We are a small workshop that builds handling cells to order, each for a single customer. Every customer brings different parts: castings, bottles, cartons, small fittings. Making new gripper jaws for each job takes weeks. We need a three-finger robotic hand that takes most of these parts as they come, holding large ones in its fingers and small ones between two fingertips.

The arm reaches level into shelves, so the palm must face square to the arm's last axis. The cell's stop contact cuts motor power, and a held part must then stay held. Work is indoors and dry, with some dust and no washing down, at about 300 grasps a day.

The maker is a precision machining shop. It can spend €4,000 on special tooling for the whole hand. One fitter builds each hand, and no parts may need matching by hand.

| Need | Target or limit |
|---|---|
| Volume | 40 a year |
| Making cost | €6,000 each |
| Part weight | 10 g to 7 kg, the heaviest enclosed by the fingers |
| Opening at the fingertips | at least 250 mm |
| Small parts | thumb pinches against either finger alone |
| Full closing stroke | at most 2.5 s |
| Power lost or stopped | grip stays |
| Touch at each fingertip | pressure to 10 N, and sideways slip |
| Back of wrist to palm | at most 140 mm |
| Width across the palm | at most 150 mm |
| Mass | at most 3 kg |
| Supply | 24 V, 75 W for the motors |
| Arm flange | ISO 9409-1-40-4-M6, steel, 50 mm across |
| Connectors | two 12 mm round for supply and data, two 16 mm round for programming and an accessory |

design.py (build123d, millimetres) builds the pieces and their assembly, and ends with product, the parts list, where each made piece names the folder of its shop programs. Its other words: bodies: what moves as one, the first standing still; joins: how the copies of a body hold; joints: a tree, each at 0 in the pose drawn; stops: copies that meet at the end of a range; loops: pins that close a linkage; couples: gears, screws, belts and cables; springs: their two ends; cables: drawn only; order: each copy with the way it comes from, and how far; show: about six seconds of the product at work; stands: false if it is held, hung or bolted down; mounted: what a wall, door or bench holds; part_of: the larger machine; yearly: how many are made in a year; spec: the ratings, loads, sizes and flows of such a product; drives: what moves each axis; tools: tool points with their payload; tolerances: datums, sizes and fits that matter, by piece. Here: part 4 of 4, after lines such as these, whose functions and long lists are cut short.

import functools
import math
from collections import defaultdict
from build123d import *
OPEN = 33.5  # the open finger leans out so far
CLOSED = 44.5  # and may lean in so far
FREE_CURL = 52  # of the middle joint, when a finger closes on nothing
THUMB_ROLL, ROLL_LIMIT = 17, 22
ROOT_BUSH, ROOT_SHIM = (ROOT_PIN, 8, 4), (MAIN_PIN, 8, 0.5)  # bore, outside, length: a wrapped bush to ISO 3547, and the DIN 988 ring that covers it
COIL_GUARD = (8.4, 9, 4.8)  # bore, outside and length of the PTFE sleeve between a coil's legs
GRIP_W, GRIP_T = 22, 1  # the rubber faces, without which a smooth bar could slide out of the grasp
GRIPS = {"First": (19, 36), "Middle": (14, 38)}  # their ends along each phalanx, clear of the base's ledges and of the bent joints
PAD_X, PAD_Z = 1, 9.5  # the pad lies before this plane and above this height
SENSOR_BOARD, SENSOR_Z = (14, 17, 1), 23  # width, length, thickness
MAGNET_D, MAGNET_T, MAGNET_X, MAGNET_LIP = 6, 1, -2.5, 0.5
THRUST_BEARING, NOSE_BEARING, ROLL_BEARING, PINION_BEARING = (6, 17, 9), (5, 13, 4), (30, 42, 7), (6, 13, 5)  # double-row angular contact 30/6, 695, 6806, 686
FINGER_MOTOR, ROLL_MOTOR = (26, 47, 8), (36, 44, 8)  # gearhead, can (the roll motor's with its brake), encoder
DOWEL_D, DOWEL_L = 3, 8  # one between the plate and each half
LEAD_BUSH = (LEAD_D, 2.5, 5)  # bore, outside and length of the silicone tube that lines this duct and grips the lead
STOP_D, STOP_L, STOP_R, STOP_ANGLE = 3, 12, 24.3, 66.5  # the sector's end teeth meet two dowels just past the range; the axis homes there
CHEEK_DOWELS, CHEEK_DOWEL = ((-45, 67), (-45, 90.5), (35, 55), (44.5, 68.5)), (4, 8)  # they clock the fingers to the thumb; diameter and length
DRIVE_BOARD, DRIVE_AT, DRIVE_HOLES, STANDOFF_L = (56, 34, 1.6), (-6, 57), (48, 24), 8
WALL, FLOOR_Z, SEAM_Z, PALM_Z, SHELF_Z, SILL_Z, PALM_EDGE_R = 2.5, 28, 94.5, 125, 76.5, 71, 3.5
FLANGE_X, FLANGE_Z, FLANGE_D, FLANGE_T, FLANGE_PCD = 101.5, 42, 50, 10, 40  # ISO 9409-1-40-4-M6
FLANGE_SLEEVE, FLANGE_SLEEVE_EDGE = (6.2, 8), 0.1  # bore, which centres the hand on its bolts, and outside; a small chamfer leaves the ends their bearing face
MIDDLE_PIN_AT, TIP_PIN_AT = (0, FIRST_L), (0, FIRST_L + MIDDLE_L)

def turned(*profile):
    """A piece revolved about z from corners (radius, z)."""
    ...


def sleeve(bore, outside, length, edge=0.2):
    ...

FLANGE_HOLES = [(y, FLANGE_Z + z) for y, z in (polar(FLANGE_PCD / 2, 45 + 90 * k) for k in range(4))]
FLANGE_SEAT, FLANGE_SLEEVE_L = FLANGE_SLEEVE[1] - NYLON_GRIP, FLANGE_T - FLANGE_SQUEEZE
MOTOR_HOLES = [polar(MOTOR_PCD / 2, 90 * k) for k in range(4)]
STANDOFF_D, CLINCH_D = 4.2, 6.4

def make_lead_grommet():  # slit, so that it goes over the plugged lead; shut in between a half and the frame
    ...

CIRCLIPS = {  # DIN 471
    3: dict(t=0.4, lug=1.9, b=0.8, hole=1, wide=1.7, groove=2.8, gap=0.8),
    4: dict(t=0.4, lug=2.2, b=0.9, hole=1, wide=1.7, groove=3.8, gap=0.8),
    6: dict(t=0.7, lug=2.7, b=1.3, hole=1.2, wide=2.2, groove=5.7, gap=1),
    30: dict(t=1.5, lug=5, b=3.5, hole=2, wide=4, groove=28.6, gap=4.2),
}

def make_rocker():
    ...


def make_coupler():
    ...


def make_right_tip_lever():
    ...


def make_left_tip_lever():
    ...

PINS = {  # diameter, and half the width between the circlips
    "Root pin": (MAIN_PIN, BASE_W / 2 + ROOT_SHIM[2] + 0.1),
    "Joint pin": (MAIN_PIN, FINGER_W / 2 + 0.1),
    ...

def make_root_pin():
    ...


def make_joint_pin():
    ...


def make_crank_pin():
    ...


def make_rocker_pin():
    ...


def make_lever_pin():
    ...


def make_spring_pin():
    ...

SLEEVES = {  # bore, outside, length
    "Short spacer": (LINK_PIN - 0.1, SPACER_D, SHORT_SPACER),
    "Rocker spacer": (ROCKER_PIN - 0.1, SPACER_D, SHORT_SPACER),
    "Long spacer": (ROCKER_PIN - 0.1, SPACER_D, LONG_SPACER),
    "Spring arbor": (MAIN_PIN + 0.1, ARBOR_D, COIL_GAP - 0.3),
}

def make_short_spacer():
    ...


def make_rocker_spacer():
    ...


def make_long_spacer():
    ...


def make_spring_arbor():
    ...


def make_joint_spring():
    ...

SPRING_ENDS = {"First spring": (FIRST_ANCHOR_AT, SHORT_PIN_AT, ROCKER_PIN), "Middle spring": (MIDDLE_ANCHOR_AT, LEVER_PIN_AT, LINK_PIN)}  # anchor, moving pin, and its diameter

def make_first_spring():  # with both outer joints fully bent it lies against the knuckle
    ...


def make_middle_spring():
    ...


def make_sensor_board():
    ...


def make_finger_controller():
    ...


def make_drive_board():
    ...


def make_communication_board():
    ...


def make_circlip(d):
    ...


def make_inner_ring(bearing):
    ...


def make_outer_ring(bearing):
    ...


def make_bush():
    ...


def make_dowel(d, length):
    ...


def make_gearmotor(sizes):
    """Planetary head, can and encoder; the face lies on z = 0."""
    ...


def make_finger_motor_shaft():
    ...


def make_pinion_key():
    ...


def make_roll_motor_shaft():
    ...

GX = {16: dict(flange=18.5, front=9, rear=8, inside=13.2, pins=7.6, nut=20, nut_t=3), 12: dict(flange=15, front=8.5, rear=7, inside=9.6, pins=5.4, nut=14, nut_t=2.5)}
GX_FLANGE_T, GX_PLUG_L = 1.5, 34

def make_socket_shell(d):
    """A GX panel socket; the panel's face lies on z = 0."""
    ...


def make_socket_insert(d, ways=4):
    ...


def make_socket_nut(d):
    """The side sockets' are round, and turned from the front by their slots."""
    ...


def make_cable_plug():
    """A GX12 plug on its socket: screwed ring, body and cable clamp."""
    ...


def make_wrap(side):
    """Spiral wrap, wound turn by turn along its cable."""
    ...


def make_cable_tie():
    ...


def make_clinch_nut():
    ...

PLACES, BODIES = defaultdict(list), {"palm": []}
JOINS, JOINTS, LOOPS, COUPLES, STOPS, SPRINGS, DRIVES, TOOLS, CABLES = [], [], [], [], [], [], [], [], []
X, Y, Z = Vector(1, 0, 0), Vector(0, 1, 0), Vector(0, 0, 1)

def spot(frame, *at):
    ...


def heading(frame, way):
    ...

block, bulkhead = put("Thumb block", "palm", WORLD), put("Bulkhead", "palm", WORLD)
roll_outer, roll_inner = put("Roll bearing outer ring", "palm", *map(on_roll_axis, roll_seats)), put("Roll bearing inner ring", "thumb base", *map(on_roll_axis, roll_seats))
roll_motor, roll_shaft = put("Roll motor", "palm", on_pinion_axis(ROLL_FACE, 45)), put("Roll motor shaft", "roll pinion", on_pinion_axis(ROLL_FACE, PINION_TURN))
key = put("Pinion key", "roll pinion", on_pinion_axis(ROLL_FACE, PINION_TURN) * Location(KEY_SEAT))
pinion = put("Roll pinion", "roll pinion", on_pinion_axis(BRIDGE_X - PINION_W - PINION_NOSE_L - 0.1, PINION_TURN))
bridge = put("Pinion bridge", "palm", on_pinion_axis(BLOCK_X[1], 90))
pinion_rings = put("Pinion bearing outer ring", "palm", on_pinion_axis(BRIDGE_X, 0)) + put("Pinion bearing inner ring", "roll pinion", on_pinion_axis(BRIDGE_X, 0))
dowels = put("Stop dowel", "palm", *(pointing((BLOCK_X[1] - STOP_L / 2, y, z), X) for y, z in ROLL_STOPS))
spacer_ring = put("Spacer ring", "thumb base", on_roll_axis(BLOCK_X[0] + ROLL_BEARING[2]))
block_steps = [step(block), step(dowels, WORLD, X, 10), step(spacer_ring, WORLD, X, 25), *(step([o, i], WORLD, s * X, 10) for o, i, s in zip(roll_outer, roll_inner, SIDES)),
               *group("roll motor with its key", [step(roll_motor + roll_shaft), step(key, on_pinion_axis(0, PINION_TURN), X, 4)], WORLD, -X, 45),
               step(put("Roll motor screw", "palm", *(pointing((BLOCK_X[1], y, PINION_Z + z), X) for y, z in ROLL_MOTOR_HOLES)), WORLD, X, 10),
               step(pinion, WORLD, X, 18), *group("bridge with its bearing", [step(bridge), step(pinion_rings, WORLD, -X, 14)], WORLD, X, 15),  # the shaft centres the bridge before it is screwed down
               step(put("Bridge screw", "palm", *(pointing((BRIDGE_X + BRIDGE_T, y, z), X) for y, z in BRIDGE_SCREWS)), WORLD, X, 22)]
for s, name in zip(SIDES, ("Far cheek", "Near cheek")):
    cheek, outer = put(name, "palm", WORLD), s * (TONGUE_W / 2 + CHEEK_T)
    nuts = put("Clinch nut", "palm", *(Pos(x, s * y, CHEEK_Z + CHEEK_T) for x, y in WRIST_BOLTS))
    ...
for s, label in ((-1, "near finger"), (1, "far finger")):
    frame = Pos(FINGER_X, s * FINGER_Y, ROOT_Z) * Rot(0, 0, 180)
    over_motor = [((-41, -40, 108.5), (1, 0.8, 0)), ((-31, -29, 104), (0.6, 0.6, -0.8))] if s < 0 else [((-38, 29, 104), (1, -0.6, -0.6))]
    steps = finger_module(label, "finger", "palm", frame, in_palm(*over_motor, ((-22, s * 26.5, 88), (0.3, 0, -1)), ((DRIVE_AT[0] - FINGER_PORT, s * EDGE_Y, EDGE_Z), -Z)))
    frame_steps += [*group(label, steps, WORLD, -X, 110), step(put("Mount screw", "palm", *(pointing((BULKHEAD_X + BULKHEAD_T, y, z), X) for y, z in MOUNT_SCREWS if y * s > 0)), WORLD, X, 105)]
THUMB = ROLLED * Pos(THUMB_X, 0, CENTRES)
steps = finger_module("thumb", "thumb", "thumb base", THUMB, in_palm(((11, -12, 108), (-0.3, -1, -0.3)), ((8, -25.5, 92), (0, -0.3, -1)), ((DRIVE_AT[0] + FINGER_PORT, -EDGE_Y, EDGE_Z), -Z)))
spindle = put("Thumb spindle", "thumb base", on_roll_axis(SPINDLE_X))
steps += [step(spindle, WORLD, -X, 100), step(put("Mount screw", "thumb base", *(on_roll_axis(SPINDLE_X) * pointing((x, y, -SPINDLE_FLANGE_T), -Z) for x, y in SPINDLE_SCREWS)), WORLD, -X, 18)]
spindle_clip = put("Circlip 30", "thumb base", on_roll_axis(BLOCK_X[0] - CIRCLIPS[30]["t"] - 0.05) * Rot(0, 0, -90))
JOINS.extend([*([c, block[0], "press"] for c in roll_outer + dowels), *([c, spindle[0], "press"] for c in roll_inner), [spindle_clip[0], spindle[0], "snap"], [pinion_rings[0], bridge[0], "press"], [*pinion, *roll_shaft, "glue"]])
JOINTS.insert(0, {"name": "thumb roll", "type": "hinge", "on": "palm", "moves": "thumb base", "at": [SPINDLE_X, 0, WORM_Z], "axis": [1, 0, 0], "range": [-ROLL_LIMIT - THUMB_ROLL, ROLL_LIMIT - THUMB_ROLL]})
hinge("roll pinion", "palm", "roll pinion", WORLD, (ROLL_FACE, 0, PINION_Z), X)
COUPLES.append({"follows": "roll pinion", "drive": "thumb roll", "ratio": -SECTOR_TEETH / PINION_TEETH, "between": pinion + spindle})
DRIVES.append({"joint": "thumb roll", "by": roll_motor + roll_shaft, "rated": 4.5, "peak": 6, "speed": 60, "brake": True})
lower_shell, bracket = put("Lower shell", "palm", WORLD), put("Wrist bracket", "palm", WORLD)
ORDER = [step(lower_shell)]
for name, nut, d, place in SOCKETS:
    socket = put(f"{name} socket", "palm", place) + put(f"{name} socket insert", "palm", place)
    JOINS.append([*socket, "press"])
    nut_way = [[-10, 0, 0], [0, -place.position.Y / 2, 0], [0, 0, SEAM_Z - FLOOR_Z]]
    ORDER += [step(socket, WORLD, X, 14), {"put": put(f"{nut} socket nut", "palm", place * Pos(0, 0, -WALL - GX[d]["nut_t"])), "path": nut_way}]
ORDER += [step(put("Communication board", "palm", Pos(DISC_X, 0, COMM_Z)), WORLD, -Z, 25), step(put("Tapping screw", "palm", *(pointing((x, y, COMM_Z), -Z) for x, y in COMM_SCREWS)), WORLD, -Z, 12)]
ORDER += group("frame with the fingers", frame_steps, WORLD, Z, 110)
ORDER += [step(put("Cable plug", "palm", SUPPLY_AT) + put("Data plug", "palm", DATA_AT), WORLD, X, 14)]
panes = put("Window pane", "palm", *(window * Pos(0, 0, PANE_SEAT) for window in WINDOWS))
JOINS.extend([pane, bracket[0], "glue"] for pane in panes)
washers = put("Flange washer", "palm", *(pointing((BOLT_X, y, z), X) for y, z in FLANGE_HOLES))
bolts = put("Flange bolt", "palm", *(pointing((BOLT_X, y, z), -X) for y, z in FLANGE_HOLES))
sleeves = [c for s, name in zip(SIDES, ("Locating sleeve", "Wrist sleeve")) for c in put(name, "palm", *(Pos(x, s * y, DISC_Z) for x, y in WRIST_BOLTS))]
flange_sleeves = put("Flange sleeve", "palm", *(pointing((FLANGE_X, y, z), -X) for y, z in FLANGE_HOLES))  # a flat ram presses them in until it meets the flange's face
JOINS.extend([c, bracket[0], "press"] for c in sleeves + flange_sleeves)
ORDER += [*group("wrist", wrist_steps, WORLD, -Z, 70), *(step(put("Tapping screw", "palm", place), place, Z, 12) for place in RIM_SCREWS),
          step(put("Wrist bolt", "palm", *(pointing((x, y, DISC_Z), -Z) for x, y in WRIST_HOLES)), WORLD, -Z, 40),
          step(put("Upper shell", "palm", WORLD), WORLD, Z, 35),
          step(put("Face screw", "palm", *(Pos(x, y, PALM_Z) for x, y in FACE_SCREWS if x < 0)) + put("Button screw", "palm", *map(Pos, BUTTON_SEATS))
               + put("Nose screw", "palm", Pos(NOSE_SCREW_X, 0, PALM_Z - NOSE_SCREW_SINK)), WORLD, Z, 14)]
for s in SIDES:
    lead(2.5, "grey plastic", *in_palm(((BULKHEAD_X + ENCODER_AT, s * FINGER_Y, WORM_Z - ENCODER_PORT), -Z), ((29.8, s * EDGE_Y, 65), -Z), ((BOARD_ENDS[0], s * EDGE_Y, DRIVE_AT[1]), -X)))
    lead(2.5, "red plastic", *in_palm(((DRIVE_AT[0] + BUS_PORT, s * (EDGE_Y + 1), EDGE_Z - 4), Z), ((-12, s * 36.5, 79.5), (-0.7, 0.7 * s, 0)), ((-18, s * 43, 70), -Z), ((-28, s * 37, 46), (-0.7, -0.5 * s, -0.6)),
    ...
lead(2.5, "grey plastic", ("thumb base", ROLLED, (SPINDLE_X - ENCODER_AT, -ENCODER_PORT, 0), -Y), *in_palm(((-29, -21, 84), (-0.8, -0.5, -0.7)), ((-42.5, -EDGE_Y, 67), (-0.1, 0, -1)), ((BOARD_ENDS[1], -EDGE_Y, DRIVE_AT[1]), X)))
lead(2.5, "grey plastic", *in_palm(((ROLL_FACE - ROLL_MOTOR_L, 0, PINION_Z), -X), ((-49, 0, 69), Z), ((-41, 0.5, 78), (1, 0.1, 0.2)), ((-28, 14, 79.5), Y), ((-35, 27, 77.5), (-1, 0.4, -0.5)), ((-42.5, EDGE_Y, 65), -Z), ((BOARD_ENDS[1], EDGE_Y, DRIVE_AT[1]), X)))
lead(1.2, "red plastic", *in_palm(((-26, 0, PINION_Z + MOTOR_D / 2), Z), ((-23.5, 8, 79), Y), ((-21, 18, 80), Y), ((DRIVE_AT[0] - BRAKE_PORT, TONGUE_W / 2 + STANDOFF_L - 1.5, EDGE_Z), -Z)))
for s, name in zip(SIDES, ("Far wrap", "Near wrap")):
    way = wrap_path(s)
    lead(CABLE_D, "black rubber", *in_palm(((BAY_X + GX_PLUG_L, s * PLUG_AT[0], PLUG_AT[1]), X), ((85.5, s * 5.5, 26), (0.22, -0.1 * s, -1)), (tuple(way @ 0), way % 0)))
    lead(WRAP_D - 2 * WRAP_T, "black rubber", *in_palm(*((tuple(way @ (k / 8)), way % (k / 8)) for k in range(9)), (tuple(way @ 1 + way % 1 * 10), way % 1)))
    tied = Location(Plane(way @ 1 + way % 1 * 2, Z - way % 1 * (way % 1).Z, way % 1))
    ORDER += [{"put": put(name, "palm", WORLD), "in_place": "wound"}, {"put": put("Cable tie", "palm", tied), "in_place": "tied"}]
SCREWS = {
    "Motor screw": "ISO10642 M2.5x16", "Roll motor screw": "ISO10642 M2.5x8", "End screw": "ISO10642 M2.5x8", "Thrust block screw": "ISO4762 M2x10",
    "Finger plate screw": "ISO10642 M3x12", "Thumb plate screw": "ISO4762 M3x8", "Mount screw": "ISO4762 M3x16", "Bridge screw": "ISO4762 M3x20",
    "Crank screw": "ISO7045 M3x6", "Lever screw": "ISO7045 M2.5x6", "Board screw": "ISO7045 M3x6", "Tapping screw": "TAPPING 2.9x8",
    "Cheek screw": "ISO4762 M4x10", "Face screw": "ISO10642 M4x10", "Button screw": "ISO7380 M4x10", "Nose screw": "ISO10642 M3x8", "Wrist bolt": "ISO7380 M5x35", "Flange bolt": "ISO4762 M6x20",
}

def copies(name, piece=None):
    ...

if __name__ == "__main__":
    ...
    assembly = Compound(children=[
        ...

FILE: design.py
        *copies("Rocker", make_rocker()),  # Rocker
        *copies("Coupler", make_coupler()),  # Coupler
        *copies("Left tip lever", make_left_tip_lever()),  # Left tip lever
        *copies("Right tip lever", make_right_tip_lever()),  # Right tip lever
        *copies("Root pin", make_root_pin()),  # Root pin
        *copies("Joint pin", make_joint_pin()),  # Joint pin
        *copies("Crank pin", make_crank_pin()),  # Crank pin
        *copies("Rocker pin", make_rocker_pin()),  # Rocker pin
        *copies("Lever pin", make_lever_pin()),  # Lever pin
        *copies("Spring pin", make_spring_pin()),  # Spring pin
        *copies("Short spacer", make_short_spacer()),  # Short spacer
        *copies("Rocker spacer", make_rocker_spacer()),  # Rocker spacer
        *copies("Long spacer", make_long_spacer()),  # Long spacer
        *copies("Spring arbor", make_spring_arbor()),  # Spring arbor
        *copies("Joint spring", make_joint_spring()),  # Joint spring
        *copies("First spring", make_first_spring()),  # First spring
        *copies("Middle spring", make_middle_spring()),  # Middle spring
        *copies("Sensor board", make_sensor_board()),  # Sensor board
        *copies("Finger controller", make_finger_controller()),  # Finger controller
        *copies("Drive board", make_drive_board()),  # Drive board
        *copies("Communication board", make_communication_board()),  # Communication board
        *copies("Finger motor", make_gearmotor(FINGER_MOTOR)),  # Finger motor
        *copies("Finger motor shaft", make_finger_motor_shaft()),  # Finger motor shaft
        *copies("Roll motor", make_gearmotor(ROLL_MOTOR)),  # Roll motor
        *copies("Roll motor shaft", make_roll_motor_shaft()),  # Roll motor shaft
        *copies("Pinion key", make_pinion_key()),  # Pinion key
        *copies("Thrust bearing outer ring", make_outer_ring(THRUST_BEARING)),  # Thrust bearing outer ring
        *copies("Thrust bearing inner ring", make_inner_ring(THRUST_BEARING)),  # Thrust bearing inner ring
        *copies("Nose bearing outer ring", make_outer_ring(NOSE_BEARING)),  # Nose bearing outer ring
        *copies("Nose bearing inner ring", make_inner_ring(NOSE_BEARING)),  # Nose bearing inner ring
        *copies("Roll bearing outer ring", make_outer_ring(ROLL_BEARING)),  # Roll bearing outer ring
        *copies("Roll bearing inner ring", make_inner_ring(ROLL_BEARING)),  # Roll bearing inner ring
        *copies("Pinion bearing outer ring", make_outer_ring(PINION_BEARING)),  # Pinion bearing outer ring
        *copies("Pinion bearing inner ring", make_inner_ring(PINION_BEARING)),  # Pinion bearing inner ring
        *copies("Bush", make_bush()),  # Bush
        *copies("Root bush", sleeve(*ROOT_BUSH, 0.3)),  # Root bush
        *copies("Root shim", sleeve(*ROOT_SHIM, 0.05)),  # Root shim
        *copies("Coil guard", sleeve(*COIL_GUARD, 0.05)),  # Coil guard
        *copies("Lead bush", sleeve(*LEAD_BUSH, 0.05)),  # Lead bush
        *copies("Lead grommet", make_lead_grommet()),  # Lead grommet
        *copies("Circlip 3", make_circlip(3)),  # Circlip 3
        *copies("Circlip 4", make_circlip(4)),  # Circlip 4
        *copies("Circlip 6", make_circlip(6)),  # Circlip 6
        *copies("Circlip 30", make_circlip(30)),  # Circlip 30
        *copies("Magnet", turned((0, 0), (MAGNET_D / 2, 0), (MAGNET_D / 2, MAGNET_T), (0, MAGNET_T))),  # Magnet
        *copies("Insert", turned((1.25, 0), (1.25, -4), (1.75, -4), (1.75, 0))),  # Insert
        *copies("Stop dowel", make_dowel(STOP_D, STOP_L)),  # Stop dowel
        *copies("Base dowel", make_dowel(DOWEL_D, DOWEL_L)),  # Base dowel
        *copies("Cheek dowel", make_dowel(*CHEEK_DOWEL)),  # Cheek dowel
        *copies("Clinch nut", make_clinch_nut()),  # Clinch nut
        *copies("Standoff", sleeve(3, STANDOFF_D, STANDOFF_L, 0.05)),  # Standoff
        *copies("Flange washer", sleeve(6.4, 12, 1.6, 0.05)),  # Flange washer
        *copies("Side socket", make_socket_shell(16)),  # Side socket
        *copies("Side socket insert", make_socket_insert(16)),  # Side socket insert
        *copies("Side socket nut", make_socket_nut(16)),  # Side socket nut
        *copies("Cable socket", make_socket_shell(12)),  # Cable socket
        *copies("Cable socket insert", make_socket_insert(12)),  # Cable socket insert
        *copies("Cable socket nut", make_socket_nut(12)),  # Cable socket nut
        *copies("Cable plug", make_cable_plug()),  # Cable plug
        *copies("Data socket", make_socket_shell(12)),  # Data socket
        *copies("Data socket insert", make_socket_insert(12, 3)),  # Data socket insert
        *copies("Data plug", make_cable_plug()),  # Data plug
        *copies("Far wrap", make_wrap(1)),  # Far wrap
        *copies("Near wrap", make_wrap(-1)),  # Near wrap
        *copies("Cable tie", make_cable_tie()),  # Cable tie
        *copies("Motor screw"),  # Motor screw
        *copies("Roll motor screw"),  # Roll motor screw
        *copies("End screw"),  # End screw
        *copies("Thrust block screw"),  # Thrust block screw
        *copies("Finger plate screw"),  # Finger plate screw
        *copies("Thumb plate screw"),  # Thumb plate screw
        *copies("Mount screw"),  # Mount screw
        *copies("Bridge screw"),  # Bridge screw
        *copies("Crank screw"),  # Crank screw
        *copies("Lever screw"),  # Lever screw
        *copies("Board screw"),  # Board screw
        *copies("Tapping screw"),  # Tapping screw
        *copies("Cheek screw"),  # Cheek screw
        *copies("Face screw"),  # Face screw
        *copies("Button screw"),  # Button screw
        *copies("Nose screw"),  # Nose screw
        *copies("Wrist bolt"),  # Wrist bolt
        *copies("Flange bolt"),  # Flange bolt
    ])

ALUMINIUM, IVORY = "aluminium 6061-T6", "#ebe8d6 plastic"
MADE = {  # material and finish: pieces
    ("PA12", IVORY): ("Lower shell", "Upper shell", "Wrist bracket", "First phalanx", "Middle phalanx", "Lead grommet"),
    ("PA12", "#e2dab8 plastic"): ("Tip body",),
    ("silicone", "#b9bcb0 rubber"): ("Tip pad",),
    ("acrylic", "#3c3222 plastic"): ("Window pane",),
    (ALUMINIUM, "aluminium"): ("Bulkhead", "Thumb block", "Finger left half", "Finger right half", "Thumb left half", "Thumb right half", "Finger plate", "Thumb plate",
                               "Thrust block", "Thumb thrust block", "Finger nose block", "Thumb nose block", "Pinion bridge", "Rocker", "Coupler", "Left tip lever", "Right tip lever",
                               "Spacer ring", "Wrist sleeve", "Locating sleeve"),
    ("aluminium 7075-T6", "aluminium"): ("Crank",),
    ("aluminium 5052-H32", "aluminium"): ("Far cheek", "Near cheek"),
    ("case-hardening steel 16MnCr5", "steel"): ("Worm",),
    ("phosphor bronze", "bronze"): ("Worm wheel", "Coupling disc"),
    ("steel C45", "blackened steel"): ("Thumb spindle",),
    ("brass C360", "brass"): ("Roll pinion",),
    ("alloy steel 42CrMo4", "steel"): tuple(PINS),
    ("acetal (POM)", "black plastic"): tuple(SLEEVES),
    ("spring steel", "blackened steel"): ("Joint spring",),
    ("spring steel", "steel"): tuple(SPRING_ENDS),
    ("FR4", "green"): ("Sensor board", "Finger controller", "Drive board", "Communication board"),
    ("alloy steel 42CrMo4", "zinc steel"): ("Flange sleeve",),
}
PIECES = {name: {"folder": name.lower().replace(" ", "_"), "material": material, "finish": finish} for (material, finish), names in MADE.items() for name in names}
PIECES["Joint spring"]["flexible"] = True
BRIGHT = ("Crank screw", "Lever screw", "Board screw", "Tapping screw")
PIECES |= {name: {"bought": size, "finish": "zinc steel" if name in BRIGHT else "blackened steel"} for name, size in SCREWS.items()}
MOTOR_THREADS = [{"male": False, "d": 2.5, "pitch": 0.45, "from": [x, y, 0], "to": [x, y, -5.5]} for x, y in MOTOR_HOLES]
for name, sold_as, grams in (("Finger motor", "precision planetary gear motor 22 mm, 24 V 20 W, 53:1, 200 rpm, 0.6 N m, 0.8 N m peak, 6 mm shaft with a 3 mm tang, with encoder", 160),
                             ("Roll motor", "precision planetary gear motor 22 mm, 24 V 10 W, 439:1, 24 rpm, 2 N m, 2.7 N m peak, 6 mm keyed shaft, with encoder and 24 V spring-applied brake, 4.2 N m at the shaft", 170)):
    PIECES[name] = {"bought": sold_as, "material": "steel", "finish": "blackened steel", "grams": grams, "threads": MOTOR_THREADS}
    PIECES[f"{name} shaft"] = {"bought": sold_as, "material": "steel", "finish": "steel", "grams": 2}
for ring, grams, thrust_grams in (("outer", 13, 7), ("inner", 11, 3)):
    PIECES |= {f"Nose bearing {ring} ring": {"bought": "BEARING 695"}, f"Pinion bearing {ring} ring": {"bought": "BEARING 686"},
               f"Thrust bearing {ring} ring": {"bought": "double-row angular contact ball bearing 30/6, 6 x 17 x 9, static rating 1.4 kN", "material": "bearing steel", "finish": "ground steel", "grams": thrust_grams},
               f"Roll bearing {ring} ring": {"bought": "thin section bearing 30 x 42 x 7, radial, 2.9 kN", "material": "bearing steel", "finish": "ground steel", "grams": grams}}
for d, clip in CIRCLIPS.items():
    PIECES[f"Circlip {d}"] = {"bought": f"shaft circlip DIN 471 {d} x {clip['t']}, groove {clip['groove']} x {clip['t'] + 0.1:g}", "material": "spring steel", "finish": "blackened spring steel", "flexible": True}
panel_thread = lambda d, male, a, b: {"male": male, "d": d, "pitch": 1, "from": [0, 0, a], "to": [0, 0, b]}
for name, d, ways in (("Side", 16, 4), ("Cable", 12, 4), ("Data", 12, 3)):
    sold_as = f"round panel socket M{d} x 1 with front flange, {ways} pins, 125 V, 5 A"
    PIECES[f"{name} socket"] = {"bought": sold_as, "material": "zinc alloy", "finish": "nickel", "threads": [panel_thread(d, True, 0, -GX[d]["rear"])] + [panel_thread(d, True, GX_FLANGE_T, GX[d]["front"])] * (d == 12)}
    PIECES[f"{name} socket insert"] = {"bought": sold_as, "material": "phenolic", "finish": "black plastic"}
    if d == 12:
        PIECES[f"{name} plug"] = {"bought": f"round cable plug M12 x 1, {ways} contacts, 5 mm cable, 125 V, 5 A", "material": "zinc alloy", "finish": "#b5a283 metal", "grams": 12.6,
                                  "threads": [panel_thread(d, False, 3, GX[d]["front"])]}
for name, d, sold_as in (("Side", 16, "slotted round panel nut M16x1, 20 wide, 3 thick, brass"), ("Cable", 12, "panel nut M12 x 1")):
    PIECES[f"{name} socket nut"] = {"bought": sold_as, "material": "brass", "finish": "nickel", "threads": [panel_thread(d, False, 0, GX[d]["nut_t"])]}
PIECES |= {
    "Bush": {"bought": "flanged sintered bronze bush 4 x 6 x 4, flange 8 x 1", "material": "sintered bronze", "finish": "#a89478 metal"},
    "Root bush": {"bought": "wrapped composite bush 6 x 8 x 4", "material": "mild steel strip with sintered bronze and PTFE lining", "finish": "steel"},
    "Root shim": {"bought": "shim ring 4 x 8 x 0.5, steel, DIN 988", "material": "steel", "finish": "steel"},
    "Coil guard": {"bought": "thin-wall PTFE sleeving AWG 0, 8.4 x 0.3, black, cut to length", "material": "PTFE", "finish": "black plastic", "flexible": True},
    "Lead bush": {"bought": "silicone tube 1.5 x 2.5, cut to length", "material": "silicone", "finish": "black rubber"},
    **{f"{name} grip": {"bought": f"nitrile rubber sheet {GRIP_T} mm, 60 Shore A, cut to {GRIP_W} x {end - start}", "material": "nitrile rubber", "finish": "black rubber"} for name, (start, end) in GRIPS.items()},
    "Pinion key": {"bought": "parallel key DIN6885 A 2 x 2 x 8, steel C45", "material": "steel C45", "finish": "steel"},
    **{f"{side} wrap": {"bought": "spiral cable wrap 10 mm", "material": "PE", "finish": "black plastic", "flexible": True} for side in ("Far", "Near")},
    "Cable tie": {"bought": "nylon tie 3.6 mm wide, cut short", "material": "PA6", "finish": "white plastic", "flexible": True},
    "Magnet": {"bought": "MAGNET 6x1"},
    "Insert": {"bought": "INSERT M2.5x4"},
    "Stop dowel": {"bought": f"ISO2338 {STOP_D}x{STOP_L}"},
    "Base dowel": {"bought": f"ISO2338 {DOWEL_D}x{DOWEL_L}"},
    "Cheek dowel": {"bought": "ISO2338 {}x{}".format(*CHEEK_DOWEL)},
    "Clinch nut": {"bought": "CLINCH M5"},
    "Standoff": {"bought": f"STANDOFF M3x{STANDOFF_L}"},
    "Flange washer": {"bought": "ISO7089 M6", "finish": "zinc steel"},
}
PIECES["Flange bolt"]["hosted"] = True
FINGERS = ("near finger", "far finger", "thumb")


def grasp(roll, roots, curls=(0, 0, 0)):
    """A finger curls only when its first phalanx lies on the ledges."""
    return {"thumb roll": roll} | {f"{label} {joint}": angle for label, root, curl in zip(FINGERS, roots, curls) for joint, angle in (("root", root), ("middle", curl), ("tip", 0))}


SHUT = OPEN + CLOSED

product = {
    "name": "Adaptive three-finger robot hand",
    "yearly": 40,
    "part_of": "industrial robot arm",
    "pieces": PIECES,
    "bodies": BODIES,
    "joins": JOINS,
    "joints": JOINTS,
    "loops": LOOPS,
    "couples": COUPLES,
    "stops": STOPS,
    "springs": SPRINGS,
    "drives": DRIVES,
    "tools": TOOLS,
    "cables": CABLES,
    "order": ORDER,
    "stands": False,
    "mounted": bracket + bolts,
    "tolerances": {  # the flange's thickness over the washers' seats and the sleeves' length set the nylon's squeeze
        "Wrist bracket": {"datums": [[FLANGE_X - FLANGE_T, 0, FLANGE_HOLES[0][1]]], "features": [{"at": [FLANGE_X, 0, FLANGE_Z], "place": 0.05}]},
        "Flange sleeve": {"datums": [[sum(FLANGE_SLEEVE) / 4, 0, 0]], "features": [{"at": [sum(FLANGE_SLEEVE) / 4, 0, FLANGE_SLEEVE_L], "place": 0.02}]},
    },
    "show": [
        {"move": grasp(-2 * THUMB_ROLL, (0, 20, 20)), "seconds": 0.6},
        {"move": grasp(-2 * THUMB_ROLL, (0, 66, 66)), "seconds": 1.0},
        {"move": grasp(-THUMB_ROLL, (42, 42, 42)), "seconds": 0.9},
        {"move": grasp(-THUMB_ROLL, (SHUT,) * 3), "seconds": 0.8},
        {"move": grasp(-THUMB_ROLL, (SHUT,) * 3, (FREE_CURL,) * 3), "seconds": 0.6},
        {"move": grasp(-THUMB_ROLL, (SHUT,) * 3), "seconds": 0.6},
        {"move": grasp(0, (0, 0, 0)), "seconds": 1.6},
    ],
    "spec": {
        "grams": 2500,
        "volts": 24,
        "watts": 75,
        "mates": [[bracket[0], "PCD 40"]],
        "loads": [  # the thumb against both fingers with their worms at their best, wrapped and pinching; its share of the payload sideways; 7 kg on the palm, upright and on its side
            {"on": BODIES["thumb middle phalanx"][0], "newtons": 180, "way": heading(THUMB * Rot(0, OPEN, 0), X), "at": TOOLS[-1]["at"]},
            {"on": "Tip body-3", "newtons": 110, "way": heading(THUMB * Rot(0, OPEN, 0), X), "at": spot(THUMB * Rot(0, OPEN, 0), PAD_X, 0, TIP_PIN_AT[1] + SENSOR_Z)},
            {"on": BODIES["thumb middle phalanx"][0], "newtons": 35, "way": heading(THUMB, Y), "at": TOOLS[-1]["at"]},
            *({"on": "Upper shell-1", "newtons": 69, "way": way, "at": [0, 0, PALM_Z]} for way in ([0, 0, -1], [0, 1, 0])),
        ],
    },
}
